We want to add a robotic lawn mower to the range, one that needs no wire in the ground. It's for households and small grounds that buy through garden-machine dealers, and those dealers also do the servicing. We expect 3,000 a year. It should cut a swath of 290 mm at any height from 25 to 60 mm, set from a phone, and do six hours of regular upkeep on a charge. It travels at 0.4 m/s or more and climbs 40%. It must keep driving where the ground under one front corner is 40 mm higher than under the other. It has to notice the edge of the lawn before the blade gets there. The blade must stand still within 2 s when somebody hits stop or picks the mower up. It lives outdoors and gets hosed down, so IP55, and it has to pass IEC 60335-2-107.

It parks in the charging station we already make. The hood lets in 380 mm of width and 300 mm of height. On a post 100 mm wide and 120 mm high are two sprung contact plates, each 20 mm wide, 64 mm apart on centres and 99 mm above the ground. The charger suits a 25.9 V lithium pack and gives 8 A. The carton allows 650 mm of length. Keep it under 12 kg, because one person carries it. An owner should change the blade with one spanner, and a dealer should get at the electronics with the blade and wheels still on.

Parts and labour should stay under €600. We're a garden-machine maker with our own moulding shop. Its tools have two halves and at most four straight slides, and everything is put together by hand at benches.

## Design

## What the lawn asks

I take 10.9 kg as the working mass.

- **Slope:** 40% needs 10.9 × 9.81 × 0.371 = 40 N, or 1.6 N m at each of two wheels of 79 mm radius.
- **Kerb:** two wheels at a 6 N m peak push with 12 / 0.079 = 150 N. The front and the blade guard must take that.
- **Energy:** a 25.9 V, 10 Ah pack holds 259 Wh. Six hours allow an average of 43 W for everything.
- **Carrying:** 107 N in total, so each side of the waist gets an open handle.

## Layout: what drives, what rocks, what lifts

| Question | Chosen | Weighed | Why it loses |
|---|---|---|---|
| Ground contact | Two driven wheels; two casters on a front module that rocks | Four wheels on a rigid frame | On a 40 mm step one wheel hangs, perhaps a driven one |
| | | One caster in the middle | Nothing limits the body's tipping; the rocking pair has stops |
| Cutting height | Lift only the blade, its motor and guard | Lift the whole body at its wheels | Most of 107 N to raise instead of about 20 N |
| Blade drive | Motor directly on the blade | Belt from a motor beside it | Adds pulleys, a second pair of bearings and hand work to a €600 machine |
| Sealing the lift | Bellows | Lip seal on the 80 mm cup | 250 mm of lip would rub through grit |

The casters stand 254 mm apart and the module rolls 10° each way: 254 × sin 10° = 44 mm. Rubber buffers on two pegs end the roll in a closed box.

The pivot is a hollow 18 mm pin with a 14 mm bore. A 150 N kerb push on one caster's axle acts 107 mm below it and 127 mm aside, 166 mm in all. That gives 24,900 N mm / 363 mm³ = 69 N/mm², low for stainless steel. The 8 mm caster rod has it harder: 150 × 71 / 50 = 213 N/mm² at its lower bush, about where soft 304 yields. It must be cold-drawn or thicker. The front's three leads run through the bore, so rocking only twists them.

## Drives

| Axis | Needs | Has |
|---|---|---|
| Each drive wheel | 1.6 N m on 40% | 3 N m rated, 6 peak, 55 rpm |
| Blade | Depends on the grass | 0.4 N m rated, 1 peak, 2,400 rpm |
| Lift | About 20 N, plus folding the bellows | 75 N rated, 120 peak, after guide friction |

The wheels use bought 36 mm brushless gearmotors. At 55 rpm the mower does 0.45 m/s. Each 12 mm shaft has its own two 6001 bearings, centred 119 and 136.5 mm from the mower's middle. The tyre's middle is at 134.5 mm, so an even load falls between them and little of it reaches the gearbox.

The blade motor sits in a cup that slides in a drum 72 mm long. An M8 screw lifts the cup from 70 mm off its axis. Such a guide jams at a friction of 72 / (2 × 70) = 0.51, about twice what I expect of this pair. The thread's 3° lead angle holds the height without current. At 100 rpm and 1.25 mm pitch the 35 mm of travel takes 17 s.

## Blade, guard and stop

The blade is a rigid four-armed star, 2 mm thick. It has eight ground edges and cuts in both directions. A rigid arm hits hard, so a guard moves up and down with it. Its comb reaches 10 mm below the blade at every height. The hem clears the blade tips by 147.8 − 145 = 2.8 mm, and 24 ribs stiffen it.

The red button moves a magnet past two Hall switches. One channel opens the motor relay, the other a transistor in series. At rest the relay connects the blade motor to a braking resistor, so braking needs no supply. Picked up, each caster drops 4 mm and takes its magnet away from a sensor.

## Finding the edge

Two radars look down at the grass from pods on the front corners. Their centres are 143 mm ahead of the blade circle: 0.31 s at full speed. A front radar and two ultrasonic sensors watch for obstacles.

## Water

The lid closes on a foam ring, 4 mm squeezed to 2.9. Its nine screws pass O-rings. Lip seals close the wheel shafts, a rubber boot the neck, and a membrane vent evens out pressure. The pods are not sealed: their radars are potted and each tray has a 4 mm drain.

## Pieces and how they are made

At 3,000 a year moulds pay for the housings. Flat metal is laser-cut, which needs no press tools.

| Pieces | Material | Process and what it asks |
|---|---|---|
| Chassis tub, blade guard, battery cover | PP-GF30 | Moulded; slides form the tub's motor seats and neck, and the pivot seat is reamed |
| Upper shell; skirt | PC-ABS; PP | Moulded, 2.5 mm walls; the shell's flanks see the sun, so its grade must be UV-stabilised |
| Top cover, keypad housing, stop cap, front housings, pod lids, caster wheels, hub caps | ASA, for sunlight | Moulded |
| Rims, bearing housings, boot clamps | PA6-GF30 | Moulded; bearing seats bored |
| Motor cup; guide drum | PBT-GF30; acetal | Cup parted lengthwise, so its guided outside has no draft; drum bored |
| Blade | Stainless 420 | Laser-cut, reamed, hardened, ground |
| Lift plate, charging contacts, clamp washer | Stainless 304 | Laser-cut; contacts then bent |
| Caster rods; stop spring | Stainless 304 | Bent; coiled |
| Wheel shafts, sleeves, pivot pin, lift screw, stop stem | Stainless 303 | Turned |
| Blade hub, bearing cap; lift nut, terminal posts | Aluminium; brass | Turned |
| Tyres, bellows, boot, buffers, stem caps | EPDM | Pressed in moulds |
| Key mat | Silicone | Pressed in a mould |
| Lid, deck and keypad seals, battery pads; keypad foil; motor gaskets | Foam; PET; EPDM | Die-cut |
| Three circuit boards | FR4 | Etched and assembled |

A one-piece tyre with four rows of lugs and two lips needs radial tool segments, which our shop doesn't have. Each tyre is therefore two rings, glued together on the rim.

Motors, battery, sensors, radio, bearings, shaft seals, clips, connectors and screws are bought. So is the rod that holds the blade for a change, a loose tool that the model leaves out.

## Building and servicing it

After its pivot bushes, vent and main switch, the tub gets the wheel drives. The front module follows on its pin, then lift, battery, main board and lid. Skirt, guard and drive wheels come next and the blade last. Leads to the lid have a spare loop, so they plug in with it held open.

Driver holes in skirt and guard reach the lid screws with blade and wheels in place. The two nearest the blade's bolt also serve to hold the blade. With the mower on its back, a hardened steel rod, 8 mm thick and 220 mm long, goes in between two arms and through guard and skirt into the tub. An arm leans on it where its flank is still blunt. 10 N m on the bolt pushes the rod with 10,000 / 51 = 196 N and bends it, over the 86 mm to the skirt, with 196 × 86 / 50 = 337 N/mm², which such steel bears. The rod is packed with the mower, and stands 17 mm out past the wheels so that nobody leaves it in. The main board sits on the battery cover: a battery change means unplugging the board and lifting both.

## Check against the brief

| Target | Verdict |
|---|---|
| 290 mm swath | Met: 290 |
| Height 25 to 60 mm, by phone | Range met, powered from 25 to 60; setting it by phone over the radio on board is to be tested |
| Six hours | To be tested; holds only at 43 W average, while the blade at rated load gives 100 W |
| 0.4 m/s | Met: 0.45 at rated motor speed |
| 40% slope | To be tested; torque is ample, but grip must reach about 0.6 with two thirds of the weight on the driven wheels |
| 40 mm uneven ground | Roll met: 44. Missed on a sharp step at the lowest cut: the comb stands 25 − 10 = 15 mm up and the nose rises only 20, so the step catches it; the lift must raise it there, by how much has to be worked out |
| Edge noticed before the blade reaches it | To be tested |
| Blade still within 2 s | To be tested for the stop button and a lifted front. Missed when lifted by the tail alone, as the mower keeps its casters loaded and notices nothing: the main board needs a tilt sensor |
| IP55; IEC 60335-2-107 | IP55 to be tested; the safety standard missed for want of a tilt sensor (above), a soft edge and wheel brakes (below), and to be tested with them |
| 650 × 380 × 300 mm | Length and height met: 589 and 267. Width met driving in: 338. Missed backing out: a caster that swings round outward reaches 127 + 30 + 47 = 204 from the middle, and the hood gives 190. The 9 mm contacts still touch their 20 mm plates with the mower (9 + 20) / 2 = 14.5 off centre, so that reach must drop below 190 − 14.5 = 175.5. It takes smaller casters with less trail, on stems closer in, and more roll to keep the 40 mm; they have to be tried in the hood and on rough ground |
| Under 12 kg | 10.9 as modelled; brakes and soft edge may add 12 − 10.9 = 1.1 between them, and have to be weighed |
| Charging station | Contacts met: 64 apart, their upright faces 94 to 104 mm above ground. Whether the hood is deep enough behind its plates for the pods and their soft edge has to be measured. The charger's voltage suits the pack; its 8 A means 8 / 4 = 2 A for each parallel cell, which the pack's maker has to confirm |
| Blade with one spanner | Met: one bolt, 10 mm hexagon; the rod packed with the mower holds the blade meanwhile, as a slipping hand would meet an edge, and gloves are for lifting it off |
| Electronics with blade and wheels on | Met: all nine lid screws are reached from below, through 9 mm holes where skirt or guard covers them, and the front deck's eight with the casters turned aside |
| Two-half tools, four slides | Met: the hub cap takes four, one for each snap finger, and the tub three |
| €600 | Not costed; direct blade drive, unpowered casters and bought gearmotors serve it. Parts and bench time have to be added up before release, brakes and soft edge included |

Trade-offs I accept, except where I name a change:

- The wheels run 24 mm outside the cut on each side, so edges need trimming.
- The guard may give about 0.9 mm under 150 N, an estimate, out of its 2.8 mm. A moulded one has to be pushed, also warm, to prove it.
- The comb has 92 teeth, and its gaps widen to 5.2 mm at the tips. A small child's test finger is 5.6 mm thick; 56 teeth would leave 12 mm and might admit a small finger. Whether the moulded comb keeps that finger out, and tall grass still gets in, has to be tested.
- The pods lead the machine with no bumper ahead of them. They and the nose between them need a soft edge that stops wheels and blade at a touch, within the 650 − 589 = 61 mm of length left. It must leave the front radar and the ultrasonic sensors a clear view.
- There is no mechanical brake. Shorted windings hold the wheels, and it may creep on a slope. Each wheel drive needs a brake that holds 2 N m at the wheel without current, as a 12 kg mower asks 1.6 × 12 / 10.9 = 1.76. The motors' rear ends are only 10 mm apart, so it must go elsewhere, perhaps inside the rim; its room, its cost and the current that keeps it released have to be worked out.
- At 6 N m the shaft's flats press on the nylon hub with 6,000 / (7.9² × 9 / 6) = 64 N/mm² at their edges. That needs a test.

The smaller casters, the soft edge, the wheel brakes and the tilt sensor are not in the model that follows. All four hold up its release: three protect people, and without the smaller casters the mower can jam in your station.

design.py (build123d, millimetres) builds the pieces and their assembly, and ends with product, the parts list, where each made piece names the folder of its shop programs. Part 1 of 4:

FILE: design.py
"""Wire-free robot lawn mower: a two-wheel body with a 290 star blade on a powered lift, and a rocking sensor module on two casters.

The origin lies on the ground under the rear axle; +x points to the rear, +y to the robot's right.
Outlines are lists of corners (x, y, radius); a half outline is mirrored about y = 0.
"""
import functools
import math

from build123d import *


# ---- Mouldings and their screws
WALL = 3  # chassis tub
SKIN = 2.5  # covers and shells
WALL_R, SKIN_R, ROOT_R = 1.5, 1.2, 0.7  # inside corners: half of each wall, and at the roots of ribs and bosses
DRAFT = math.tan(math.radians(1))
RIB_DRAFT = math.tan(math.radians(0.6))
SEAT_DRAFT = math.tan(math.radians(0.55))
SHUT_OFF = math.tan(math.radians(4))  # the lean of an edge or step along which a mould's halves close on each other
BIG = dict(boss=8, pilot=3.1, clear=4.4, well=9.4, ring=4)  # for 3.9 thread-forming screws
SMALL = dict(boss=6.4, pilot=2.3, clear=3.3, well=6.8, ring=3)  # for 2.9 thread-forming screws
BOARD_T = 1.6
LEAD_IN, SLIP = 0.5, 0.02  # the chamfer of a bore or shaft end, and what a motor's shaft lacks of its size
SEAT_PRESS = 0.08  # a bored plastic seat is so much smaller than its ball bearing, and stays tight when warm
RING_CORD, RING_SET = 1, 0.8  # O-rings round the screws that pass a sealed wall, and the depth of their recess

# ---- Axes
WHEEL_R = 79
AXLE_Z = WHEEL_R
BLADE_X, BLADE_Z, BLADE_D, BLADE_T = -182, 40, 290, 2
CUT_LOW, CUT_HIGH = 25, 60
LIFT_DOWN, LIFT_UP = BLADE_Z - CUT_LOW, CUT_HIGH - BLADE_Z
NECK_Z, ROLL = 154, 10
STEM_X, STEM_Y, TRAIL, CASTER_R, CASTER_DROP = -388, 127, 30, 47, 4
STOP_X, STOP_TRAVEL = -199, 4


def both(half):
    """The whole outline from its right half."""
    return half + [(x, -y, r) for x, y, r in reversed(half) if y]


def pairs(spots):
    """Each spot and its twin on the other side."""
    return [(x, s * y) for x, y in spots for s in ((1, -1) if y else (1,))]


def rect(x0, x1, y0, y1, r):
    return [(x0, y0, r), (x0, y1, r), (x1, y1, r), (x1, y0, r)]


def ring_of(count, radius, start=0):
    return [(radius * math.cos(a), radius * math.sin(a)) for a in (math.radians(start + 360 * k / count) for k in range(count))]


# ---- Chassis tub
RIM_Z, BAND_Z, FENDER_Z, EAR_Z, FLOOR_Z, TROUGH_Z = 195, 175, 163, 129, 114, 42
FLOOR_TOP = FLOOR_Z + WALL
NOSE_X, TAIL_X = -307, 76
BROW, EAR, SHOULDER, HAUNCH, TAIL = (NOSE_X, 68, 50), (-297, 124, 16), (-96, 139, 18), (70, 137, 25), (TAIL_X, 0, 300)
NOTCH = [(-243, 90, 10), (-140, 90, 12)]
WAIST = both([BROW, EAR, (-252, 127, 14), *NOTCH, SHOULDER, HAUNCH, TAIL])
BAND = both([BROW, EAR, SHOULDER, HAUNCH, TAIL])
HANDLE_GAP = [(-248.5, 113, 4), *NOTCH, (-111, 122, 3)]
HANDLE_HOLLOW = [(-248.5, 115.8, 1), (-251.3, 121.3, 8), (-258, 124.6, 0.8), (-97.3, 136.5, 0.8), (-109, 124.9, 2)]
STEP_TOP, STEP_FOOT = 6, 9  # how far the walls stand in under the band
ARCH_R = FENDER_Z - AXLE_Z
ARCH = [(-ARCH_R, 20, 1), (-ARCH_R, FENDER_Z, ARCH_R), (110, FENDER_Z, 1), (110, 20, 1)]
KEEL_Y, KEEL_REAR = 88, 33
KEEL = both([(-295, 64, 16), (-280, 78, 12), (-134, 78, 10), (-124, KEEL_Y, 12), (60, KEEL_Y, 6)])
KEEL_SIDE = [(-320, 200, 5), (-320, FLOOR_Z, 5), (-25.5, FLOOR_Z, 6), (-24, TROUGH_Z, 14), (KEEL_REAR - 1, TROUGH_Z, 32), (KEEL_REAR + 2, 200, 5)]
GROOVE_Z, GROOVE_OUT, GROOVE_IN = 178, 2.5, 6.1  # seal groove in the rim
SEAL_H, SEAL_SQUEEZE = 4, 1.1  # closed-cell foam
SHELL_SCREWS = pairs([(-274, 95), (-215, 61), (-86, 120), (50, 90), (54, 0)])
DRIVER_HOLE = 9  # in skirt and shield, so that the lid comes off with them, the blade and the wheels in place
SKIRT_SCREWS = pairs([(-276, 50), (-182, 66), (-126, 64)])
BOSS_Z = FLOOR_TOP + 11  # top of the bosses on the floor
VENT_AT, VENT_D, VENT_SEAT, VENT_RING = (52, -55), 12, (162, 166.4), 1.2
SWITCH_AT, SWITCH_D, SWITCH_BEZEL = (51, 55), 20, 25  # the main switch, under the tail on a seat like the vent's

# ---- Upper shell and top cover
LEDGE_Z, SHELL_STEP, SHELL_UPPER = 213, 3, 5
COVER_T, ROOF_GAP = 3, 0.5
ROOF_TOP = COVER_T + ROOF_GAP  # depths under the cover's face
ROOF_UNDER = ROOF_TOP + SKIN
COVER_NOSE = [(-380, 208), (-310, 223), (-254, 233)]
COVER_BACK = [(-106, 248), (-50, 251), (-10, 248), (25, 238), (48, 227), (60, 224)]
COVER = both([(-362, 0, 140), (-351, 52, 8), (-335, 56, 6), (-324, 119, 20), (-251, 125, 8), (-243, 86, 10), (-139, 86, 12), (-96, 135, 14), (73, 135, 24), (80, 0, 300)])
COVER_SCREWS = pairs([(-280, 58), (-88, 84), (18, 88)])
COVER_BOSS = 17
RADIO_X, RADIO_Z, RADIO_SCREW_Y = -50, 236, 30

# ---- Keypad
KEYPAD_Z, FOIL_T, KEYPAD_RIM = 262, 0.5, 3
KEY_FACE = KEYPAD_Z - FOIL_T
KEY_ROOF = KEY_FACE - SKIN
KEYPAD_FRONT, KEYPAD_REAR, KEYPAD_Y = -249, -115, 48
KEYPAD = both([(KEYPAD_FRONT, KEYPAD_Y, 15), (-128, KEYPAD_Y, 14), (KEYPAD_REAR, 35, 14)])
STOP_D, STOP_Z, STOP_STEM, WELL_Z, WELL_T = 50, 267, 8, 253, 2
WELL_R = 0.5  # its corners leave the floor flat for the cap's hem and the spring
KEYS, KEY_D = pairs([(-168, 29), (-146, 29), (-146, 0)]), 13
LAMPS, LAMP_D = pairs([(-163, 9)]), 4
RAIN_PINS, RAIN_Z = pairs([(-240, 5.5)]), 259
RAIN_NOTCH = rect(KEYPAD_FRONT - 8, -234, -12, 12, 4)
TAIL_NOTCH = rect(-123, KEYPAD_REAR + 8, -12, 12, 2)
KEYPAD_SCREWS = pairs([(-235, 34), (-126, 27)])
KEYPAD_HATCH = rect(-192, -166, -32, 32, 4)
GASKET_T, GASKET_SET = 2, 1.6  # flat rubber gaskets, free and squeezed
KEY_GASKET_T, KEY_GASKET_SET = 3, 2  # self-adhesive closed-cell foam
KEY_BOARD_Z, KEY_SWITCH_H, KEY_PLUG = 244.4, 5, 1.5
KEY_BOARD = rect(-214, -132, -39, 39, 3)
KEY_BOARD_SCREWS = pairs([(-208, 34), (-138, 14.5)])
SPRING_D, SPRING_WIRE, SPRING_FREE = 16, 1, 24  # under the stop cap
KEY_BOARD_EYE, STOP_MAGNET_D, STOP_MAGNET_T, STOP_HALL_Y = 9.2, 15, 3, 11.5  # the stop stem passes through the board
STOP_TAIL, STOP_EYE_Z, STOP_GUIDE_Z = 6, 220, 255  # the stem's tail runs in an eye under the shell's roof, its neck in the well
STOP_UNDER, STOP_HUB_D, STOP_HUB_L, STOP_PRESS = STOP_Z - SKIN, 12.5, 5, 0.1  # the cap is pressed onto the stem's knurled head
STOP_SHOULDER, STOP_STEM_L = STOP_UNDER - KEY_BOARD_Z, STOP_UNDER - STOP_EYE_Z + 1
STOP_CLIP = dict(groove=5, outside=11, t=0.7, width=0.9)  # E-clip DIN 6799
STEM_RING, STEM_CORD, STEM_GLAND_D, STEM_GLAND_L, DRAIN_D, DRAIN_Z, DRAIN_FROM = 7.5, 2, 11.1, 2.6, 2.4, 254, 23

# ---- Skirt and blade shield
SKIRT_Z, SKIRT_KNEE, SKIRT_BEVEL, SKIRT_REAR = 41, 78, 89, -86
SKIRT = both([(-337, 40, 148), (-298, 110, 148), (-229, 153.5, 24), (-60, 163, 14)])
SKIRT_CROWN = both([(-302, 34, 90), (-292, 70, 24), (-256, 84, 30), (-60, 92, 14)])
SKIRT_END = [(SKIRT_REAR - 64 * SHUT_OFF, 20, 1), (SKIRT_REAR, 84, 90), (-74, 128, 1), (-40, 128, 1), (-40, 20, 1)]  # the rear edge leans
SLOTS = [((-254, 92), (-229, 132)), ((-227, 91), (-195, 140)), ((-201, 92), (-169, 142)), ((-176, 93), (-145, 143)), ((-152, 95), (-122, 145)), ((-127, 104), (-101, 146))]
SLOT_W, SKIRT_DRAINS, SKIRT_DRAIN_D = 8, pairs([(-274, 116)]), 4
SKIRT_LUG, SKIRT_LUG_TOP = rect(-162, -140, 83, 91, 3), 136  # one stands against each side of the tub's waist
SHIELD_R, SHIELD_HEM, COMB_Z, COMB_H, COMB_TEETH, COMB_W = 150, 2.2, 30, 8, 92, 7  # the gaps keep out a small child's finger
SHIELD_T, SHIELD_SHOULDER, SHIELD_KNEE = 3, 115, 47  # a flat top, then a cone down to the hem
SHIELD_RIBS, SHIELD_SLEEVE, SHIELD_DRAINS = 24, 57, ring_of(6, 51)

# ---- Lift and blade, all
CUP_Z, CUP_D, CUP_H, CUP_FLOOR, CUP_PLAY = 62, 80, 128, 3, 0.4
CUP_TOP = CUP_Z + CUP_H
CUP_SEAT_D, CUP_SEAT_H = 79.2, 12  # a seat without parting lines, for the bellows
DRUM_FOOT, DRUM_TOP, DRUM_D, DRUM_FLANGE_R, DRUM_SCREWS_R = 98, 170, 85.5, 50, 57
TUB_COLLAR_Z, TUB_COLLAR_D = 106, 91  # the tub's collar round the drum
BELLOWS_T, BELLOWS_FOLDS, BELLOWS_ROOT, BELLOWS_CREST, CUFF_H, CUFF_T, CUFF_STRETCH = 1.2, 3, 44.5, 54, 8, 1.6, 0.3
BAND_W, BAND_T = 5, 0.5  # the ear clamps on its cuffs
SCREW_OFFSET, GUIDE_OFFSET, GUIDE_D, GUIDE_L, HOME_OFFSET = -70, 51.5, 6, 80, 61
GUIDE_BUSH, GUIDE_SINK, GUIDE_PRESS, GUIDE_DRILL = 10, 14, 0.08, 5.7
EAR_Y, BRACE_H, CUP_RING_R = 18.5, 12, 29.75
GUIDE_SEAT = CUP_TOP - GUIDE_BUSH - LIFT_DOWN
HOME_POST, HOME_Z = (58, -18), 168
SCREW_X = BLADE_X + SCREW_OFFSET
LIFT_PLATE_Z, LIFT_PLATE_T = 143, 3
LIFT_PLATE = rect(-31, 16, -37, 34, 5)
LIFT_PLATE_SCREWS = [(-25, 24), (-25, -24), (8, -30)]
LIFT_MOTOR_SCREWS = [(x, y) for x in (-9, 9) for y in (-9, 24)]
LIFT_SHAFT_D, LIFT_SCREW_Z, LIFT_SCREW_L, LIFT_HUB_D, LIFT_HUB_L, LIFT_THREAD, LIFT_PITCH = 6, 144, 71, 14, 18, 8, 1.25
LIFT_BORE_L, LIFT_RELIEF, LIFT_SET_Z = 15, 2.5, 12
LIFT_JOURNAL, LIFT_BEARING_D, LIFT_BEARING_W, LIFT_SHOULDER_D, LIFT_EYE = 10, 19, 5, 12.5, 17  # bearing 6800
LIFT_BEARING_Z = LIFT_PLATE_Z + LIFT_PLATE_T
LIFT_JOURNAL_L = LIFT_BEARING_Z + LIFT_BEARING_W - LIFT_SCREW_Z
LIFT_CLIP = dict(groove=9.6, outside=13, t=1, width=1.1)  # circlip DIN 471
BEARING_CAP_D, BEARING_CAP_H = 32, 7.5
BEARING_CAP_SCREWS = [(x, y) for y in (-9, 9) for x in (-9, 9)]  # the first two go on into the motor, the others into the plate
NUT_D, NUT_L, NUT_FLANGE_D, NUT_FLANGE_T, NUT_SCREW_X = 14, 10, 30, 3, 11.5
BLADE_MOTOR_R, BLADE_SHAFT_D, KEY_W = 24, 12, 4
HUB_D, HUB_H, HUB_FLANGE_D, HUB_FLANGE_T, HUB_PILOT, DRIVE_PIN_R, DRIVE_PIN_D = 24, 15, 48, 5, 19.9, 17, 4
BLADE_ROOT, BLADE_TIP_W, BLADE_CROTCH, BEVEL_FROM, BEVEL_ANGLE, BEVEL_LAND = 36, 10, 20, 70, 20, 0.3
HUB_PILOT_H, KEYWAY_DEPTH, BLADE_BORE, DRIVE_PIN_HOLE = 1.8, 1.8, 20, 3.97
CLAMP_WASHER_D, CLAMP_WASHER_T, CLAMP_WASHER_HOLE = 44, 3, 6.6

# ---- Battery and main board, all
BATTERY_X, BATTERY_SIZE, PAD_T, PAD_SET = -72, (76, 130, 68), 4, 2.8
BATTERY_Z = FLOOR_TOP + PAD_SET
BRIDGE_ROOF = BATTERY_Z + BATTERY_SIZE[2] + PAD_SET
BATTERY = rect(BATTERY_X - BATTERY_SIZE[0] / 2, BATTERY_X + BATTERY_SIZE[0] / 2, -BATTERY_SIZE[1] / 2, BATTERY_SIZE[1] / 2, 6)
BRIDGE_SCREWS = pairs([(BATTERY_X - 20, 76.5), (BATTERY_X + 20, 76.5)])
MAIN_BOARD_Z = 200
MAIN_BOARD = rect(-110, 42, -66, 66, 3)
MAIN_BOARD_SCREWS = pairs([(-105, 61), (37, 61), (-40, 0)])
BRIDGE = rect(BATTERY[0][0], MAIN_BOARD[2][0], BATTERY[0][1], BATTERY[1][1], 6)  # the battery cover runs on as the board's shelf

# ---- Neck
NECK_FRONT, NECK_REAR, CLAMP_W, CLAMP_T, CLAMP_LUG, CLAMP_GAP = -354, -309, 7, 4.4, 7.5, 0.5
NECK_Y, NECK_H = 42, 19  # half sizes of the spigots under the boot
CLAMP_SCREW_Y = NECK_Y + 8.5
BOOT_T, BOOT_FOLDS, FOLD_H = 2, 3, 4.5
BOOT_BEAD = 0.6  # a sealing bead inside each cuff
PIN_D, PIN_BORE, PIN_HEAD, PIN_HEAD_T, PIN_END = 18, 14, 26, 2.5, -386  # the neck cable's front plug passes its bore
PIN_CLIP = dict(groove=17, outside=22, t=1.2, width=1.3)  # circlip DIN 471
PIVOT_SEAT, PIVOT_FRONT, PIVOT_REAR, BUSH_L, BUSH_FLANGE, THRUST_T = 20, -343, -295, 8, 1, 1  # flanged bushes 18x20x9, ISO 3547
BULKHEAD_X, END_PLAY = -381, 0.5  # its front face
PIN_L, PIN_GRIP = PIVOT_REAR + BUSH_FLANGE - PIN_END, PIVOT_REAR + BUSH_FLANGE - BULKHEAD_X + END_PLAY  # from under the head to its end, and to its groove
BUFFER_Y, BUFFER_D, BUFFER_X, BUFFER_L, PEG_D, PEG_X, PEG_L = 25, 11, -342, 10, 6, -382, 50

# ---- Front module
BEAM_Z, DECK_Z, DECK_TOP, BELLY_Z, CHIN_Z, PRONG_Z, TOWER_Z = 129, 182, 196, 105, 152, 86, 109
DECK_UNDER = DECK_TOP - SKIN
DECK_HOLLOW_R = 1  # the corners under the deck, beside its gasket
DECK_GASKET_T, DECK_GASKET_SET = 3, 2  # soft self-adhesive closed-cell foam, free and squeezed
BEAM_TOP = DECK_UNDER - DECK_GASKET_SET
BEAM_NOSE, BEAM_REAR = -450, -360
SONAR_WALL = [(-413, 77), (-444, 130)]
BEAM = both([(BEAM_NOSE, 44, 8), (*SONAR_WALL[0], 1), (*SONAR_WALL[1], 4), (-412, 147, 24), (-345, 147, 6), (BEAM_REAR, 72, 30)])
DECK = both([(-453.5, 46, 30), (-446, 150, 5), (-342, 150, 7), (-342, 134, 20), (BEAM_REAR + 3, 72, 27)])
BELLY = both([(-411, 46, 8), (BEAM_REAR - 4, 46, 8)])
PRONG_Y, PRONG_W, PRONG_FRONT, PRONG_R, PRONG_LEAN = 32, 15, -447, 8, 1
PRONG_WALL, PRONG_FLOOR = 2.2, 3.8  # its flanks, and its floor under the terminal post
PRONG_SIDE = [(PRONG_FRONT - 84 * DRAFT, PRONG_Z + 84, 3), (PRONG_FRONT, PRONG_Z, PRONG_R), (-425, PRONG_Z, 5), (-424, 99, 2), (-404, 100, 5), (-402, PRONG_Z + 84, 3)]
BELLY_RIBS, BELLY_RIB_D = pairs([(-423, 39), (-390, 45.5)]), 4
CONTACT_X, CONTACT_W, CONTACT_T, CONTACT_LEG, CONTACT_FOOT, CONTACT_HOLE = -434, 9, 1, 10, 11, 4.3
CONTACTS = pairs([(CONTACT_X, PRONG_Y)])
POST_Z, POST_L, POST_D, POST_FLATS, POST_FLATS_L, POST_SPIGOT, POST_THREAD_L = PRONG_Z + PRONG_FLOOR, 44, 9, 7, 6, 6, 11  # the spigot passes the floor and bears on the contact
POST_GLAND_D, POST_GLAND_L, POST_STEP_D = 7.6, 1.3, 7.4  # the O-ring's gland, and the step on the post that shuts it
RING_LEAD, RING_LEAD_L = 0.3, 0.9  # lead-ins of 18 degrees at the gland's mouth and the spigot's tip, ISO 3601-2
POD = [(-509, 158, 9), (-379, 151.5, 8), (-379, 120, 8), (-429, 120, 6), (-441, 108, 6), (-503, 106, 9)]
POD_TOP, POD_SEAM, POD_SEAM_REAR, POD_STEP_X, POD_LIP = 211, 194, 201, -464, 1.5
POD_SCREWS, POD_DIMPLE = [(-497, 146), (-494, 118), (-400, 135)], 3.5
POD_TRAY_END = -443  # behind it the tray is the deck's top
POD_DRAINS, POD_DRAIN_D = pairs([(-498, 132)]), 4  # one in each tray's floor, ahead of the radar
POD_RADAR, POD_LEAD, LEAD_HOLE = rect(-485, -455, 114, 150, 3), (-412, 133), 10  # the sensors' plugs pass the holes
CAP = both([(-461, 45, 10), (-367, 57, 5), (-380, 0, 130)])
CAP_TOP = 206
CAP_SCREWS = pairs([(-438, 31), (-390, 40)])
DECK_SEALS = CAP_SCREWS + pairs(POD_SCREWS[2:])  # the screws that pass the deck inside its gasket
GNSS_X = -416  # its lead leaves underneath
GASKET_BAND, GASKET_RIB = 3.4, 4  # the deck's gasket, and the depth of the rib inside it
BEAM_SCREWS, BEAM_TOWER_TOP = pairs([(-422, 52), (-421, 130), (-366, 135), (-371, 60)]), 180
FRONT_BOARD, FRONT_BOARD_Z = rect(-410, -378, -134, 134, 3), 184
FRONT_BOARD_SCREWS = pairs([(-405, 124), (-384, 22), (-384, 84)])
RADAR_SCREWS = pairs([(-427, 14)])
SONAR_Z, SONAR_W, SONAR_H, SONAR_TILT, SONAR_OUT, SONAR_D, SONAR_SLEEVE, BEZEL_T, SONAR_SINK = 155, 52, 46, 8, 7, 25, 29, 2, 0.5
SONAR_SCREWS = [(-17, -14), (17, -14)]
SONAR_PORT, SONAR_DRILL, SONAR_RIB = 31, 17.2, 10.5  # the screws' blind holes end in ribs of that depth
TOWER_D, TOWER_TOP, STEM_SEAT, STEM_BUSH_L, STEM_FLANGE, STEM_FLANGE_D = 21, 160, 14, 7, 3, 16  # flanged bushes 8x14x10, DIN 1850
COLLAR_D, COLLAR_L, SET_SCREW_Z, DOG_D, DOG_L = 16, 8.5, 4.5, 2.5, 1  # each set screw's dog point sits in a drilled seat
TOWER_NECK, STEM_CAP_GRIP, STEM_CAP_T, STEM_CAP_ROOF = 20, 6, 1.3, 180.6
TOWER_SHOULDER = TOWER_Z + 0.5 + COLLAR_L + STEM_FLANGE

# ---- Drive wheels, measured outward along the axle
SEAT_Y, MOTOR_FLANGE_T, HOUSING_FLANGE_T, MOTOR_D, MOTOR_L, MOTOR_PILOT, MOTOR_SHAFT_D = 97, 3, 3.5, 36, 92, 28, 8
MOTOR_FLANGE, MOTOR_HOLE = rect(-23, 23, -31, 31, 5), MOTOR_D + 0.3
MOTOR_SCREWS = [(x, y) for x in (-14, 14) for y in (-26, 26)]
SHAFT_Y, SHAFT_D, COUPLING_D, COUPLING_L, SHAFT_FLATS = SEAT_Y + 6, 12, 16, 12, 9
CROSS_PIN_D, CROSS_PIN_Z = 3, 5.5
BEARING_D, BEARING_W, SLEEVE_L, RIM_HUB_L = 28, 8, 9.5, 10  # bearing 6001
BEARING_Y = [SHAFT_Y + COUPLING_L + k * (BEARING_W + SLEEVE_L) for k in (0, 1)]
HUB_Y = BEARING_Y[1] + BEARING_W + SLEEVE_L  # inner face of the rim's hub
SHAFT_L, HUB_THREAD_L, SLEEVE_BORE, SLEEVE_CHAMFER = HUB_Y - SHAFT_Y + RIM_HUB_L - 0.5, 13, 12.1, 0.4
RIM_R, RIM_OUT, RIM_RIBS, TREAD_STRETCH = 58, 14, 8, 1.2
FINGERS, FINGER_R, FINGER_W, FINGER_T, FINGER_BARB = 4, 49, 10, 1.3, 0.7  # the hub cap's snap fingers
TREAD_IN, TREAD_OUT, TREAD_R, LUGS, LUG_W = -49, 18, 68, 16, 9
RIM_IN = TREAD_IN + 4  # the tread's lips reach round both edges of the rim
TREAD_SPLIT = -15  # two rings, each with two rows of lugs
LUG_ROWS = [(2, TREAD_OUT - 0.5), (-14, 0), (-30, -16), (TREAD_IN + 0.5, -32)]
CAP_R, CAP_EYE_R = 54, 27.5

# ---- Casters
CASTER_W, CASTER_GROOVES, CASTER_EYE_R = 17, 10, 27.5
CASTER_BEARINGS, CASTER_BEARING_D, CASTER_BEARING_W = (-10.5, -1.5), 22, 7  # bearing 608
CASTER_SCREW_R, CASTER_SCREW_START = 25, 60
ROD_D, ROD_BEND, ROD_TOP, ROD_IN = 8, 10, 178.5, 31
MAGNET_POCKET, MAGNET_SINK = 6.1, 1.5  # in the stem's top
ROD_PATH = [(0, 0, ROD_TOP), (0, 0, 101), (7, -ROD_IN, 80), (TRAIL, -ROD_IN, CASTER_R), (TRAIL, 14, CASTER_R)]

# ---- Connectors by board: reference, piece, (x, y) of the middle of its pins, and the turn of its mouth from +y
PLUGS = {**{f"Power plug {ways}": ("Micro-Fit", ways) for ways in (2, 4, 6, 8, 10, 12)},
         "Side plug 3": ("XH", 3), "Side plug 4": ("XH", 4), "Side plug 6": ("XH", 6), "Top plug 4": ("PH", 4), "Top plug 6": ("PH", 6), "Top plug 2": ("PH", 2)}
MAIN_PLUGS = {"J1": ("Power plug 10", -45, 55.6, 0), "J2": ("Power plug 6", -89, -55.6, 180), "J3": ("Power plug 12", -80, 55.6, 0), "J4": ("Power plug 8", 17, -55.6, 180),
              "J5": ("Power plug 8", 17, 55.6, 0), "J6": ("Side plug 6", -100.8, 34, 90), "J7": ("Side plug 6", -100.8, -42, 90), "J8": ("Side plug 4", -45, -56.8, 180), "J9": ("Side plug 3", -100.8, -22, 90),
              "J10": ("Power plug 2", -16, 55.6, 0), "J11": ("Power plug 4", -74, -55.6, 180)}
FRONT_PLUGS = {"J1": ("Power plug 6", -400, 74, 180), "J4": ("Top plug 4", -406, 112, 90), "J5": ("Top plug 4", -406, -112, 90), "J6": ("Top plug 4", -397, 104, 90),
               "J7": ("Top plug 4", -397, -104, 90), "J8": ("Top plug 4", -406, -10, 90), "J9": ("Top plug 4", -399, 8, 90)}
PEG_HOLE, PEG_AHEAD, PEG_SPREAD = 3, 5.82, {2: [0], 4: [0], 6: [0], 8: [-2.36, 2.36], 10: [-3.86, 3.86], 12: [-5.35, 5.35]}  # the pegs of Micro-Fit 43045 headers, by ways
KEYPAD_PLUGS = {"J1": ("Top plug 6", -184, -24, 0), "J2": ("Top plug 2", -182, 27, 0)}


# ---- Features that many pieces share
def outline(corners, inset=0, z=0):
    """A closed outline with round corners, set in by inset, at height z."""
    points = [Vector(x, y, z) for x, y, _ in corners]
    turn = math.copysign(1, sum(a.X * b.Y - b.X * a.Y for a, b in zip(points, points[1:] + points[:1])))
    arcs = []
    for k, (_, _, radius) in enumerate(corners):
        into, out = (points[k] - points[k - 1]).normalized(), (points[(k + 1) % len(points)] - points[k]).normalized()
        bend = math.atan2(into.cross(out).Z, into.dot(out))
        corner = points[k] + Vector(0, 0, turn).cross(into + out) * (inset / (1 + into.dot(out)))
        reach = max(radius - math.copysign(1, bend * turn) * inset, 0.5) * math.tan(abs(bend) / 2)
        arcs.append(Edge.make_tangent_arc(corner - into * reach, into, corner + out * reach))
    return Wire([e for a, b in zip(arcs, arcs[1:] + arcs[:1]) for e in (a, Edge.make_line(a @ 1, b @ 0))])


def stack(corners, *levels, on=Plane.XY):
    """A drafted body: the outline lofted through levels of (height, inset)."""
    return Solid.make_loft([on * outline(corners, inset, z) for z, inset in levels], ruled=True)


def across(corners, inset=0, reach=200):
    """A side profile of corners (x, z, radius), drawn right across the robot."""
    return Solid.extrude(Face(Plane.XZ * outline(corners, inset, -reach)), (0, -2 * reach, 0))


def flipped(corners, side):
    return [(x, side * y, r) for x, y, r in corners]


def block(x0, x1, y0, y1, z0, z1):
    return Solid.make_box(x1 - x0, y1 - y0, z1 - z0, Plane((x0, y0, z0)))


def rod(x, y, z0, z1, d, on=Plane.XY):
    """A plain cylinder: a pin, or a hole."""
    return on * Solid.make_cylinder(d / 2, abs(z1 - z0), Plane((x, y, min(z0, z1))))


def post(x, y, root, tip, d, on=Plane.XY):
    """A drafted boss or core pin, d across at its tip and wider toward its root."""
    length = abs(tip - root)
    return on * Solid.make_cone(d / 2 + length * RIB_DRAFT, d / 2, length, Plane((x, y, root), z_dir=(0, 0, tip - root)))


def pilot(x, y, mouth, floor, size, on=Plane.XY):
    """The cored hole for a thread-forming screw; it is drafted, and has its size 5 in from the mouth."""
    return post(x, y, mouth, floor, size["pilot"] - 2 * (abs(floor - mouth) - 5) * RIB_DRAFT, on)


def ring_recess(x, y, top, size):
    """The recess for an O-ring under a screw boss."""
    return rod(x, y, top - RING_SET, top, size["ring"] + 2 * RING_CORD + 0.4)


def turned(*profile, arc=360):
    """A body of revolution about z through the points (r, z)."""
    return Solid.revolve(Face(Wire.make_polygon([(r, 0, z) for r, z in profile])), arc, Axis.Z)


def lead_in(d, z, way, on=Plane.XY):
    """The countersink at the mouth z of a bore that runs that way."""
    return on * turned((0, z), (d / 2 + LEAD_IN, z), (0, z + way * (d / 2 + LEAD_IN)))


def bearing_seats(d, first, second, cored):
    """Two ball bearing seats, each as (mouth, floor) on z, with a shoulder between them: as they are cored, with draft, or as they are then bored."""
    r = (d - SEAT_PRESS) / 2

    def seat(mouth, floor, shoulder):
        stock, taper = 0.15 * cored, abs(floor - mouth) * SEAT_DRAFT * cored
        return [(0, mouth), (r + 0.6, mouth), (r - stock, mouth + math.copysign(0.6 + stock, floor - mouth)), (r - stock - taper, floor), (r - shoulder, floor)]

    return turned(*seat(*first, 1.1), *reversed(seat(*second, 1.2)))


def rounded(body, radius, end=-1):
    """The body with the edges of its top (or, end = 0, its bottom) rounded."""
    return body.fillet(radius, body.faces().sort_by(Axis.Z)[end].edges())


def corners_of(body, inside=True, where=lambda middle: True):
    """The body's sharp inside (or outside) edges whose middles lie where it says."""
    sides = {}
    for face in body.faces():
        for edge in face.edges():
            sides.setdefault(edge, []).append(face)
    normals = {edge: [face.normal_at(edge @ 0.5) for face in faces] for edge, faces in sides.items() if len(faces) == 2 and where(edge @ 0.5)}
    return [edge for edge, (a, b) in normals.items() if a.get_angle(b) > 30 and (a.cross(b).dot(edge % 0.5) < 0) == inside]


def eased(room, radius, where):
    """A hollow with its corners rounded."""
    return room.fillet(radius, corners_of(room, False, where))


def around(shape, count, start=0):
    return [shape.rotate(Axis.Z, start + 360 * k / count) for k in range(count)]


def cut(*shapes):
    add(list(shapes), mode=Mode.SUBTRACT)


ALONG_X = Plane((0, 0, NECK_Z), x_dir=(0, 1, 0), z_dir=(1, 0, 0))  # the neck's sections


def axle_plane(side, y=0):
    """Looks outward along the rear axle on that side."""
    return Plane((0, side * y, AXLE_Z), x_dir=(1, 0, 0), z_dir=(0, side, 0))


# ---- The skin: each body as a solid; t > 0 gives the room inside a wall of that thickness
def cover_line(drop=0):
    """The top cover's side line: a curved nose, a straight seat for the keypad, a curved back and a flat tail."""
    nose, back = ([Vector(x, 0, z - drop) for x, z in part] for part in (COVER_NOSE, COVER_BACK))
    seat = (back[0] - nose[-1]).normalized()
    return [Edge.make_spline(nose, [(nose[1] - nose[0]).normalized(), seat]), Edge.make_line(nose[-1], back[0]),
            Edge.make_spline(back, [seat, Vector(1, 0, 0)]), Edge.make_line(back[-1], back[-1] + Vector(40, 0, 0))]


@functools.cache
def under_cover(drop=0):
    """All that lies more than drop below the top cover's face."""
    line = cover_line(drop)
    a, b = line[0] @ 0, line[-1] @ 1
    foot = Wire.make_polygon([b, (b.X, 0, 100), (a.X, 0, 100), a], close=False).edges()
    return Solid.extrude(Face(Wire([*line, *foot])).translate((0, -200, 0)), (0, 400, 0))


def cover_z(x):
    """Height of the top cover's face at x."""
    edge = next(e for e in cover_line() if x <= (e @ 1).X)
    return round(min((edge @ (k / 200) for k in range(201)), key=lambda p: abs(p.X - x)).Z, 1)


@functools.cache
def tub_hull(t=0):
    """Ears, waist and fenders over a keel that drops into the motor trough."""
    with BuildPart() as keel:
        add(stack(KEEL, (TROUGH_Z - 2, 2.3 + t), (BAND_Z - 3, t)))
        add(across(KEEL_SIDE, t), mode=Mode.INTERSECT)
    with BuildPart() as hull:
        add(stack(WAIST, (EAR_Z + t, STEP_FOOT + t), (GROOVE_Z, STEP_TOP + t), (RIM_Z - 1 + t, STEP_TOP - 0.3 + t)))
        cut(stack(ARCH, (-150, -t - 1), (0, 1 - t), (150, -t - 1), on=Plane.XZ))
        add(keel.part)
    return hull.part


@functools.cache
def shell_hull(t=0):
    """The glossy upper body: a lower band, a ledge, and walls up to a roof that follows the top cover."""
    foot = GROOVE_Z + SEAL_H - SEAL_SQUEEZE - t
    with BuildPart() as hull:
        add(stack(WAIST, (foot, SHELL_STEP - 0.1 + t), (LEDGE_Z - 1.5 - t / 2, SHELL_STEP + 0.3 + t), (LEDGE_Z - t / 2, SHELL_UPPER + t), (260, SHELL_UPPER + 0.8 + t)))
        add(under_cover(ROOF_TOP + t), mode=Mode.INTERSECT)
    return hull.part


@functools.cache
def skirt_hull(t=0):
    """The deck: an upright hem, a bevel and a sloping roof up to the tub's floor."""
    levels = [(SKIRT, t, SKIRT_Z - t), (SKIRT, 0.7 + t, SKIRT_KNEE - 0.4 * t), (SKIRT, 11 + 0.6 * t, SKIRT_BEVEL - 0.85 * t), (SKIRT_CROWN, 0.2 * t, FLOOR_Z - t)]
    return Solid.make_loft([outline(*level) for level in levels], ruled=True)


@functools.cache
def beam_hull(t=0):
    """The front tub: a beam with a raked chin, a belly and two charging prongs. The room inside has round corners."""
    chin = [(BEAM_NOSE - 6, CHIN_Z + 2, 1), (-438, CHIN_Z, 8), (-414, BEAM_Z - 1, 1), (-414, 100, 1), (BEAM_NOSE - 6, 100, 1)]
    flank = t * PRONG_WALL / SKIN
    prong = stack(rect(-460, -390, PRONG_Y - PRONG_W / 2, PRONG_Y + PRONG_W / 2, 3), (PRONG_Z - 2, 0.6 + flank), (CHIN_Z + 12, flank - 0.3)) & across(PRONG_SIDE, t)
    beam = stack(BEAM, (BEAM_Z + t, t + (BEAM_TOP - BEAM_Z - t) * DRAFT), (BEAM_TOP + t, t - t * DRAFT)) - across(chin, -t, SONAR_WALL[0][1] + 3 * t)
    belly = stack(BELLY, (BELLY_Z + t, 0.6 + t), (BEAM_Z + 8, t))
    if t == SKIN:
        prong, beam, belly = eased(prong, SKIN_R, lambda p: p.Z < CHIN_Z), eased(beam, SKIN_R, lambda p: p.Z < BEAM_TOP), rounded(belly, SKIN_R, 0)
    with BuildPart() as hull:
        add([beam, belly, prong, prong.mirror(Plane.XZ)])
    return hull.part


def pod_seam(rise=0):
    """All that lies under a pod's stepped seam."""
    side = [(-540, 170), (-540, POD_SEAM), (POD_STEP_X - 4, POD_SEAM), (POD_STEP_X + 4, POD_SEAM_REAR), (-350, POD_SEAM_REAR), (-350, 170)]
    return Solid.extrude(Face(Wire.make_polygon([(x, -200, z + rise) for x, z in side])), (0, 400, 0))


def pod_hull(side, t=0):
    return rounded(stack(flipped(POD, side), (DECK_Z + t, t), (POD_TOP - t, 0.6 + t)), max(3 - t, 0.6))


def sonar_plane(side):
    """The face of an ultrasonic housing: it looks ahead, toed in and tipped up."""
    inner, outer = (Vector(x, side * y, SONAR_Z) for x, y in SONAR_WALL)
    along = (inner - outer).normalized() * side
    normal = along.cross(Vector(0, 0, 1))
    facing = normal * math.cos(math.radians(SONAR_TILT)) + Vector(0, 0, math.sin(math.radians(SONAR_TILT)))
    return Plane((inner + outer) / 2 + normal * SONAR_OUT, x_dir=along, z_dir=facing)


def oblong(grow=0):
    """The neck's section, grow outside its spigots."""
    return rect(-NECK_Y - grow, NECK_Y + grow, -NECK_H - grow, NECK_H + grow, NECK_H - 1 + grow)


def caster_dome(t=0):
    """A caster wheel's outside: a crowned tread between flat cheeks."""
    with BuildPart() as dome:
        with BuildSketch(Plane.XZ):
            with BuildLine():
                shoulder = CASTER_R - 6 - t, CASTER_W - t
                ThreePointArc((shoulder[0], -shoulder[1]), (CASTER_R - t, 0), shoulder)
                Polyline(shoulder, (0, shoulder[1]), (0, -shoulder[1]), (shoulder[0], -shoulder[1]))
            corners = make_face().vertices().group_by(Axis.X)[-1]
            fillet(corners, 5 - t)
        revolve()
    return dome.part


def collar_places(side):
    """Under and over the stem's bushes, and on each side of the wheel's bearings."""
    return [stem(side, TOWER_SHOULDER - STEM_FLANGE) * UNDER, stem(side, TOWER_TOP + STEM_FLANGE + CASTER_DROP) * at(0, 0, 0, -90 * side),
            caster(side, CASTER_BEARINGS[0]) * UNDER, caster(side, CASTER_BEARINGS[1] + CASTER_BEARING_W)]


def rod_holes(side):
    """Plane, diameter and depth of each hole in a caster rod: the set screws' seats and the magnet's pocket."""
    seats = [Plane(stem(side, 0).inverse() * place * at(ROD_D / 2, 0, SET_SCREW_Z) * RADIAL) for place in collar_places(side)]
    return [*((seat, DOG_D + 0.1, DOG_L) for seat in seats), (Plane.XY.offset(ROD_TOP), MAGNET_POCKET, MAGNET_SINK)]


def caster_rod(side):
    """Stem, crank and axle in one bent rod."""
    with BuildPart() as bent:
        with BuildLine() as path:
            FilletPolyline([(x, side * y, z) for x, y, z in ROD_PATH], radius=ROD_BEND)
        with BuildSketch(Plane.XY.offset(ROD_TOP)):
            Circle(ROD_D / 2)
        sweep(path=path.wire())
        chamfer([e for f in bent.faces().filter_by(GeomType.PLANE) for e in f.edges()], 0.5)
        cut(*(mouth * (rod(0, 0, 1, -depth, d) + drill_point(d, -depth, -1)) for mouth, d, depth in rod_holes(side)))
    return bent.part


# ---- Body
def tower_top(x):
    """Where a screw tower of the tub meets its boss in the upper shell."""
    return max(RIM_Z + 3, round(cover_z(x) - ROOF_UNDER - 22))


def tower_foot(x, y):
    """Underside of the tub at a screw tower."""
    return FENDER_Z if x > KEEL_REAR else FLOOR_Z if abs(y) < KEEL_Y else EAR_Z


def drum_screws():
    return ring_of(4, DRUM_SCREWS_R, 45)


def spigot(root, tip):
    """The oblong collar that one cuff of the neck boot sits on."""
    grow = abs(tip - root) * RIB_DRAFT
    return stack(oblong(), (root, -grow), (tip, 0), on=ALONG_X) - stack(oblong(), (root, SKIN + grow), (tip, SKIN), on=ALONG_X)


def pivot_bore(cored):
    """The seat of the pivot's bushes: as it is cored, with draft, or as it is then reamed."""
    ends = PIVOT_FRONT - 1, PIVOT_REAR + 2
    return post(0, 0, *ends, PIVOT_SEAT - 1.8, ALONG_X) if cored else rod(0, 0, *ends, PIVOT_SEAT, ALONG_X) + lead_in(PIVOT_SEAT, PIVOT_FRONT, 1, ALONG_X)


def make_chassis_tub(cored=False):
    wall_x = NOSE_X + STEP_FOOT  # lies within the front wall
    with BuildPart() as band:
        add(stack(BAND, (BAND_Z - 0.3, 8), (BAND_Z, 0.35), (RIM_Z, 0)))
        for side in (1, -1):  # a carrying handle across each side of the waist
            cut(stack(flipped(HANDLE_GAP, side), (BAND_Z - 5, -0.4), (RIM_Z + 1, 0)), stack(flipped(HANDLE_HOLLOW, side), (BAND_Z - 2, -0.3), (RIM_Z - WALL, 0)))
        fillet(corners_of(band.part), ROOT_R)
    with BuildPart() as tub:
        add([tub_hull(), band.part])
        # neck: boot spigot, pivot tube and the closed box that stops the roll
        add([spigot(wall_x + 0.5, NECK_REAR - CLAMP_W), post(0, 0, wall_x + 0.5, PIVOT_FRONT, PIVOT_SEAT + 5.5, ALONG_X)])
        high, wide = BUFFER_Y * math.sin(math.radians(ROLL)) + BUFFER_D / 2, BUFFER_Y + BUFFER_D / 2 + 1.5
        box = rect(-wide, wide, -high, high, 7)
        add(stack(box, (wall_x + 0.5, -SKIN - 0.6), (PIVOT_FRONT, -SKIN - 0.2), on=ALONG_X) - stack(box, (wall_x + 0.5, 0.4), (PIVOT_FRONT, 0), on=ALONG_X))
        for side in (1, -1):  # motor seats
            seat = axle_plane(side)
            add([post(0, 0, KEEL_Y - 4, SEAT_Y - GASKET_SET, MOTOR_D + 8, seat), *(post(x, y, KEEL_Y - 4, SEAT_Y, BIG["boss"], seat) for x, y in MOTOR_SCREWS)])
        fillet(corners_of(tub.part, where=lambda p: p.Z < BAND_Z - 1), SKIN_R)
        cut(eased(tub_hull(WALL), WALL_R, lambda p: p.Z < BAND_Z), stack(WAIST, (GROOVE_Z, GROOVE_OUT), (RIM_Z + 1, GROOVE_OUT - 0.3)) - stack(WAIST, (GROOVE_Z - 1, GROOVE_IN), (RIM_Z + 2, GROOVE_IN + 0.3)))
        # towers, bosses and rims inside
        root = FLOOR_TOP - 1
        add([post(x, y, tower_foot(x, y) + 1.5, tower_top(x), BIG["well"] + 4.6) for x, y in SHELL_SCREWS])
        add([*(post(x, y, root, BOSS_Z + 1, BIG["boss"]) for x, y in SKIRT_SCREWS), *(post(x, y, root, BOSS_Z, BIG["boss"]) for x, y in BRIDGE_SCREWS),
             *(post(BLADE_X + x, y, root, BOSS_Z, BIG["boss"]) for x, y in drum_screws()), *(post(SCREW_X + x, y, root, LIFT_PLATE_Z, BIG["boss"]) for x, y in LIFT_PLATE_SCREWS),
             post(BLADE_X, 0, root, BOSS_Z - 0.5, TUB_COLLAR_D), post(BLADE_X, 0, FLOOR_Z + 1, TUB_COLLAR_Z, TUB_COLLAR_D),
             stack(BATTERY, (root, -2.6), (BOSS_Z - 2, -2.4)) - stack(BATTERY, (root, -0.3), (BOSS_Z - 1, -0.6)), rod(*VENT_AT, *VENT_SEAT, VENT_D + 8), rod(*SWITCH_AT, *VENT_SEAT, SWITCH_BEZEL + 2)])
        fillet(corners_of(tub.part, where=lambda p: min(abs(p.Z - FLOOR_Z), abs(p.Z - FLOOR_TOP)) < 0.1), SKIN_R)
        pad = [(wall_x + 1.2, EAR_Z + 1, 0.5), (PIVOT_REAR + 0.1, EAR_Z + 1, 0.5), (PIVOT_REAR - 0.3, NECK_Z + 12.5, 0.5), (wall_x - 1, NECK_Z + 12.5, 0.5)]
        add(stack(rect(NOSE_X, PIVOT_REAR + 2, -13.5, 13.5, 1), (EAR_Z, -0.5), (NECK_Z + 16, 0)) & across(pad))
        # openings and screw holes
        cut(post(BLADE_X, 0, BOSS_Z, TUB_COLLAR_Z, DRUM_D + 0.5), rod(*VENT_AT, FENDER_Z - 5, FENDER_Z + 8, VENT_D), rod(*SWITCH_AT, FENDER_Z - 5, FENDER_Z + 8, SWITCH_D + 0.2),
            *(post(x, y, tower_foot(x, y) - 3, tower_top(x) - WALL, BIG["well"]) for x, y in SHELL_SCREWS), pivot_bore(cored),
            *(post(0, 0, SEAT_Y, KEEL_Y - 8, MOTOR_HOLE, axle_plane(side)) for side in (1, -1)))
        cut(lead_in(DRUM_D + 1, BOSS_Z - 0.5, -1).translate((BLADE_X, 0, 0)))  # it clears the round root of the drum's flange
        cut(*(ring_recess(x, y, tower_top(x), BIG) + rod(x, y, tower_top(x) - 5, tower_top(x), BIG["clear"]) for x, y in SHELL_SCREWS),
            *(pilot(x, y, FLOOR_Z, BOSS_Z - 1.5, BIG) for x, y in SKIRT_SCREWS),
            *(pilot(x, y, BOSS_Z, FLOOR_TOP - 0.5, BIG) for x, y in BRIDGE_SCREWS + [(BLADE_X + x, y) for x, y in drum_screws()]),
            *(pilot(SCREW_X + x, y, LIFT_PLATE_Z, FLOOR_TOP, BIG) for x, y in LIFT_PLATE_SCREWS),
            *(pilot(x, y, SEAT_Y, KEEL_Y - 2.5, BIG, axle_plane(side)) for side in (1, -1) for x, y in MOTOR_SCREWS))
    return tub.part


def make_body_seal():
    return flat(WAIST, SEAL_H, GROOVE_OUT + 0.3, band=GROOVE_IN - GROOVE_OUT - 0.6)


def keypad_pad(x):
    """Top and underside of the flat pad in the roof under a keypad screw."""
    return cover_z(x) - ROOF_TOP + 0.7, cover_z(x) - ROOF_UNDER - 0.7


def make_upper_shell():
    with BuildPart() as bosses:
        add([*(post(x, y, 255, tower_top(x), BIG["boss"] - 0.4) for x, y in SHELL_SCREWS), *(post(RADIO_X, s * RADIO_SCREW_Y, 255, RADIO_Z, SMALL["boss"]) for s in (1, -1)),
             *(post(x, y, 255, cover_z(x) - COVER_BOSS - SKIN, BIG["well"] + 4.6) for x, y in COVER_SCREWS), post(STOP_X, 0, 255, STOP_EYE_Z, STOP_TAIL + 5.5)])
        add(under_cover(ROOF_TOP + 1), mode=Mode.INTERSECT)
    with BuildPart() as shell:
        add(shell_hull())
        cut(eased(shell_hull(SKIN), SKIN_R, lambda p: p.Z > RIM_Z))
        add(bosses.solids())
        fillet(corners_of(shell.part, where=lambda p: p.Z > LEDGE_Z + 1), SKIN_R)
        add([rod(x, y, *keypad_pad(x), 10) for x, y in KEYPAD_SCREWS])
        cut(stack(KEYPAD_HATCH, (220, 0), (255, 0)), *(post(x, y, 255, cover_z(x) - COVER_BOSS, BIG["well"] - 0.4) for x, y in COVER_SCREWS))
        eye = STOP_TAIL / 2 + 0.15  # a funnel leads the stop stem's tail into it
        cut(*(ring_recess(x, y, cover_z(x) - COVER_BOSS, BIG) for x, y in COVER_SCREWS),
            turned((0, STOP_EYE_Z), (eye, STOP_EYE_Z), (eye, STOP_EYE_Z + 2.5), (eye + 0.6, STOP_EYE_Z + 5), (eye + 1, KEY_BOARD_Z), (0, KEY_BOARD_Z)).translate((STOP_X, 0, 0)))
        cut(*(pilot(x, y, tower_top(x), cover_z(x) - ROOF_UNDER - 0.5, BIG) for x, y in SHELL_SCREWS), *(rod(x, y, RIM_Z, 255, BIG["clear"]) for x, y in COVER_SCREWS + KEYPAD_SCREWS),
            *(pilot(RADIO_X, s * RADIO_SCREW_Y, RADIO_Z, RADIO_Z + 9, SMALL) for s in (1, -1)))
    return shell.part


def make_top_cover():
    with BuildPart() as bosses:
        add([post(x, y, 255, cover_z(x) - COVER_BOSS, BIG["boss"] - 0.4) for x, y in COVER_SCREWS])
        add(under_cover(1), mode=Mode.INTERSECT)
    with BuildPart() as cover:
        add(stack(COVER, (200, 0), (260, 0)))
        add(under_cover(), mode=Mode.INTERSECT)
        cut(under_cover(COVER_T), stack(KEYPAD, (220, -0.8), (260, -0.8)))
        add(bosses.solids())
        cut(*(pilot(x, y, cover_z(x) - COVER_BOSS, cover_z(x) - COVER_T - 0.5, BIG) for x, y in COVER_SCREWS))
    return cover.part


def driver_holes(reach):
    """The shell's screws that lie within reach of the blade's axis."""
    return [(x, y) for x, y in SHELL_SCREWS if math.hypot(x - BLADE_X, y) < reach]


def lug_hollow(side, t):
    return stack(flipped(SKIRT_LUG, side), (FLOOR_Z - 2 * SKIN, t - 0.1), (SKIRT_LUG_TOP - t, t + 0.3))


def make_deck_skirt():
    with BuildPart() as skirt:
        add([skirt_hull(), *(lug_hollow(side, 0) for side in (1, -1))])
        cut(skirt_hull(SKIN), across(SKIRT_END), *(lug_hollow(side, SKIN) for side in (1, -1)))
        with BuildSketch(Plane.XY.offset(SKIRT_KNEE + 4)):
            for inner, outer in SLOTS:
                for side in (1, -1):
                    a, b = Vector(inner[0], side * inner[1]), Vector(outer[0], side * outer[1])
                    SlotCenterPoint((a + b) / 2, b, SLOT_W)
            with Locations((BLADE_X, 0)):
                Circle(SHIELD_SLEEVE + 3.5)
            with Locations(driver_holes(SHIELD_R + 10)):
                Circle(DRIVER_HOLE / 2)
            with Locations([(x, y) for x, y in SHELL_SCREWS if abs(x - SKIRT_REAR) < DRIVER_HOLE]):  # at the rear edge they are open notches
                Rectangle(DRIVER_HOLE, DRIVER_HOLE, align=(Align.MIN, Align.CENTER))
            with Locations(SKIRT_SCREWS):
                Circle(BIG["clear"] / 2)
        extrude(amount=FLOOR_Z - SKIRT_KNEE, mode=Mode.SUBTRACT)
        cut(*(rod(x, y, SKIRT_KNEE - 4, FLOOR_Z, SKIRT_DRAIN_D) for x, y in SKIRT_DRAINS))
    return skirt.part

def bridge_openings():
    """A window in the battery cover's front wall, and all that is cut away under the board's shelf."""
    back = BATTERY[2][0]
    window = [(-48, BOSS_Z - 8, 1), (-45, BRIDGE_ROOF - 14, 6), (45, BRIDGE_ROOF - 14, 6), (48, BOSS_Z - 8, 1)]
    relief = [(back - 4, BOSS_Z - 8, 1), (back + 3, BRIDGE_ROOF - 11, 8), (back + 130, BRIDGE_ROOF - 4, 1), (back + 130, BOSS_Z - 8, 1)]
    return [stack(window, (BATTERY_X - 90, 0), (BATTERY_X, 0), on=Plane.YZ), across(relief)]


def make_battery_cover():
    top, back, side = BRIDGE_ROOF + SKIN, BATTERY[2][0], BATTERY_SIZE[1] / 2
    with BuildPart() as bridge:
        add(stack(BRIDGE, (BOSS_Z, -4.2), (top, -3)))
        add([stack(rect(x - 7, x + 7, y - math.copysign(11, y), y + math.copysign(5.5, y), 4), (BOSS_Z, 0), (BOSS_Z + WALL, 0)) for x, y in BRIDGE_SCREWS])
        cut(rounded(stack(BRIDGE, (BOSS_Z - 1, -1.7), (BRIDGE_ROOF, -0.5)), SKIN_R), *bridge_openings())
        add(stack(rect(back + 0.5, back + 2.5, 3 - side, side - 3, 0.6), (BRIDGE_ROOF - 14, 0.2), (BRIDGE_ROOF + 1, 0)))  # the battery's rear stop
        fillet(corners_of(bridge.part, where=lambda p: abs(p.Z - BRIDGE_ROOF) < 0.1 and abs(p.X - back) < 3), ROOT_R)
        add([post(x, y, top - 1, MAIN_BOARD_Z, SMALL["boss"]) for x, y in MAIN_BOARD_SCREWS])
        cut(*(rod(x, y, BOSS_Z, BOSS_Z + WALL, BIG["clear"]) for x, y in BRIDGE_SCREWS), *(pilot(x, y, MAIN_BOARD_Z, BRIDGE_ROOF, SMALL) for x, y in MAIN_BOARD_SCREWS))
    return bridge.part


def flat(corners, thickness, inset=0, holes=(), band=None):
    """A piece cut from sheet: an outline with round holes (x, y, d), or a ring of that band's width."""
    with BuildPart() as piece:
        with BuildSketch():
            add(Face(outline(corners, inset)))
            if band:
                add(Face(outline(corners, inset + band)), mode=Mode.SUBTRACT)
            for x, y, d in holes:
                with Locations((x, y)):
                    Circle(d / 2, mode=Mode.SUBTRACT)
        extrude(amount=thickness, dir=(0, 0, 1))
    return piece.part


def washer(outer, inner, thickness):
    with BuildPart() as ring:
        with BuildSketch():
            Circle(outer / 2)
            Circle(inner / 2, mode=Mode.SUBTRACT)
        extrude(amount=thickness)
    return ring.part


def make_battery_pad():
    return flat(BATTERY, PAD_T, 0.8)


def board_holes(screws, plugs):
    """Holes for a board's screws, and for the pegs of its power headers."""
    pegs = [Vector(x, y) + Vector(aside, PEG_AHEAD).rotate(Axis.Z, turn) for kind, x, y, turn in plugs.values() if PLUGS[kind][0] == "Micro-Fit" for aside in PEG_SPREAD[PLUGS[kind][1]]]
    return [*((x, y, 3.2) for x, y in screws), *((p.X, p.Y, PEG_HOLE) for p in pegs)]


def make_main_board():
    return flat(MAIN_BOARD, BOARD_T, holes=board_holes(MAIN_BOARD_SCREWS, MAIN_PLUGS))


# ---- Keypad
def keypad_seat():
    """The sloping plane of the roof under the keypad."""
    (x0, z0), (x1, z1) = COVER_NOSE[-1], COVER_BACK[0]
    slope, middle = math.atan2(z1 - z0, x1 - x0), (KEYPAD_FRONT + KEYPAD_REAR) / 2
    return Location((middle, 0, z0 + (middle - x0) * math.tan(slope) - ROOF_TOP), (0, -math.degrees(slope), 0)) * Location((-middle, 0, 0))


def make_keypad_housing(cored=False):
    board = KEY_BOARD_Z + BOARD_T
    with BuildPart() as room:
        add(stack(KEYPAD, (222, SKIN), (KEY_ROOF, SKIN + 0.6)))
        cut(post(STOP_X, 0, KEYPAD_Z, WELL_Z - WELL_T, STOP_D + 1 + 2 * WELL_T), stack(RAIN_NOTCH, (RAIN_Z - SKIN, -2), (KEYPAD_Z, -2.1)))
        fillet(corners_of(room.part, False, lambda p: p.Z > WELL_Z), SKIN_R)
    with BuildPart() as housing:
        add(rounded(stack(KEYPAD, (226, 0), (KEYPAD_Z, 0.6)), 1.5))
        cut(under_cover(ROOF_TOP - KEY_GASKET_SET), room.part)
        add([*(post(x, y, KEY_ROOF + 1, keypad_pad(x)[0], BIG["boss"] - 0.4) for x, y in KEYPAD_SCREWS), *(post(x, y, KEY_ROOF + 1, board, SMALL["boss"]) for x, y in KEY_BOARD_SCREWS)])
        fillet(corners_of(housing.part), ROOT_R)
        add(stack(rect(STOP_X - 2, STOP_X + 2, STOP_D / 2 + 1, KEYPAD_Y - 1.5, 0.5), (WELL_Z - WELL_T + 0.4, 0), (KEY_ROOF + 1, -0.15)))  # carries the well's drain
        cut(stack(KEYPAD, (KEY_FACE, KEYPAD_RIM), (KEYPAD_Z + 1, KEYPAD_RIM)), rounded(post(STOP_X, 0, KEYPAD_Z + 1, WELL_Z, STOP_D + 1), WELL_R, 0),
            stack(RAIN_NOTCH, (RAIN_Z, 0), (KEYPAD_Z + 1, -0.1)), stack(TAIL_NOTCH, (KEY_FACE - 1, 0), (KEYPAD_Z + 1, 0)))
        # the stem's guide centres the spring; the board shuts the gland of its O-ring
        add([post(STOP_X, 0, WELL_Z - 1, STOP_GUIDE_Z, STOP_STEM + 5), post(STOP_X, 0, WELL_Z - 1, board, STEM_GLAND_D + 3.6)])
        fillet(corners_of(housing.part, where=lambda p: math.hypot(p.X - STOP_X, p.Y) < SPRING_D), WELL_R)
        cut(post(STOP_X, 0, KEYPAD_Z, board + STEM_GLAND_L, STOP_STEM + 0.4), rod(STOP_X, 0, board, board + STEM_GLAND_L, STEM_GLAND_D),
            *(rod(x, y, KEY_ROOF - 1, KEYPAD_Z, d + 0.8) for spots, d in ((KEYS, KEY_D), (LAMPS, LAMP_D)) for x, y in spots),
            *(rod(x, y, 250, KEYPAD_Z, 3.2) + ring_recess(x, y, RAIN_Z, SMALL) for x, y in RAIN_PINS), *(pilot(x, y, keypad_pad(x)[0], KEY_ROOF, BIG) for x, y in KEYPAD_SCREWS),
            *(pilot(x, y, board, KEY_ROOF, SMALL) for x, y in KEY_BOARD_SCREWS))
        if not cored:
            cut(rod(STOP_X, DRAIN_Z, -KEYPAD_Y - 1, -DRAIN_FROM, DRAIN_D, Plane.XZ))
    return housing.part


def make_keypad_foil():
    with BuildPart() as foil:
        add(flat(KEYPAD, FOIL_T, KEYPAD_RIM + 0.3, [(STOP_X, 0, STOP_D + 2), *((x, y, KEY_D + 1) for x, y in KEYS), *((x, y, LAMP_D + 1) for x, y in LAMPS)]))
        cut(stack(RAIN_NOTCH, (0, -0.3), (FOIL_T, -0.3)), stack(TAIL_NOTCH, (0, -0.3), (FOIL_T, -0.3)))
    return foil.part


def make_keypad_gasket():
    return flat(KEYPAD, KEY_GASKET_T, -0.5, band=4)


def make_key_mat():
    under, board = KEY_ROOF - 1.2, KEY_BOARD_Z + BOARD_T
    edge = both([(-178, 39, 3), (-133, 39, 3), (-133, 21, 2), (-144, 19, 2), (-144, 10, 2), (-133, 8, 2)])
    with BuildPart() as mat:
        add(stack(edge, (under, 0), (KEY_ROOF, 0)))
        add([stack(rect(-177, -134, s * 36.5, s * 38.5, 0.8), (board, 0), (under, 0)) for s in (1, -1)])  # feet that stand on the board
        cut(rod(STOP_X, 0, board, KEY_ROOF, STOP_D + 8))
        for spots, d, top in ((KEYS, KEY_D, KEYPAD_Z + 0.8), (LAMPS, LAMP_D, KEYPAD_Z + 0.3)):  # each plugs its hole against water
            plug = turned((0, under), ((d + KEY_PLUG) / 2, under), ((d + KEY_PLUG) / 2, KEY_FACE - 0.6), (d / 2, KEY_FACE), (d / 2, top), (0, top))
            add([rounded(plug, 0.6).translate((x, y, 0)) for x, y in spots])
        cut(*(post(x, y, under, KEY_FACE, KEY_D - 2.2) for x, y in KEYS))  # a key's top is a diaphragm
        add([*(post(x, y, KEY_FACE + 0.5, board + KEY_SWITCH_H + 0.3, 4.6) for x, y in KEYS), *(rod(x, y, board + 2, under, LAMP_D) for x, y in LAMPS)])  # plungers and light guides
    return mat.part


def clip_groove(clip, d, z, way):
    """The groove for a clip in a shaft of d; its loaded flank is at z, and the clip lies on that side."""
    return washer(d + 2, clip["groove"], clip["width"]).translate((0, 0, z + min(0, way) * clip["width"]))
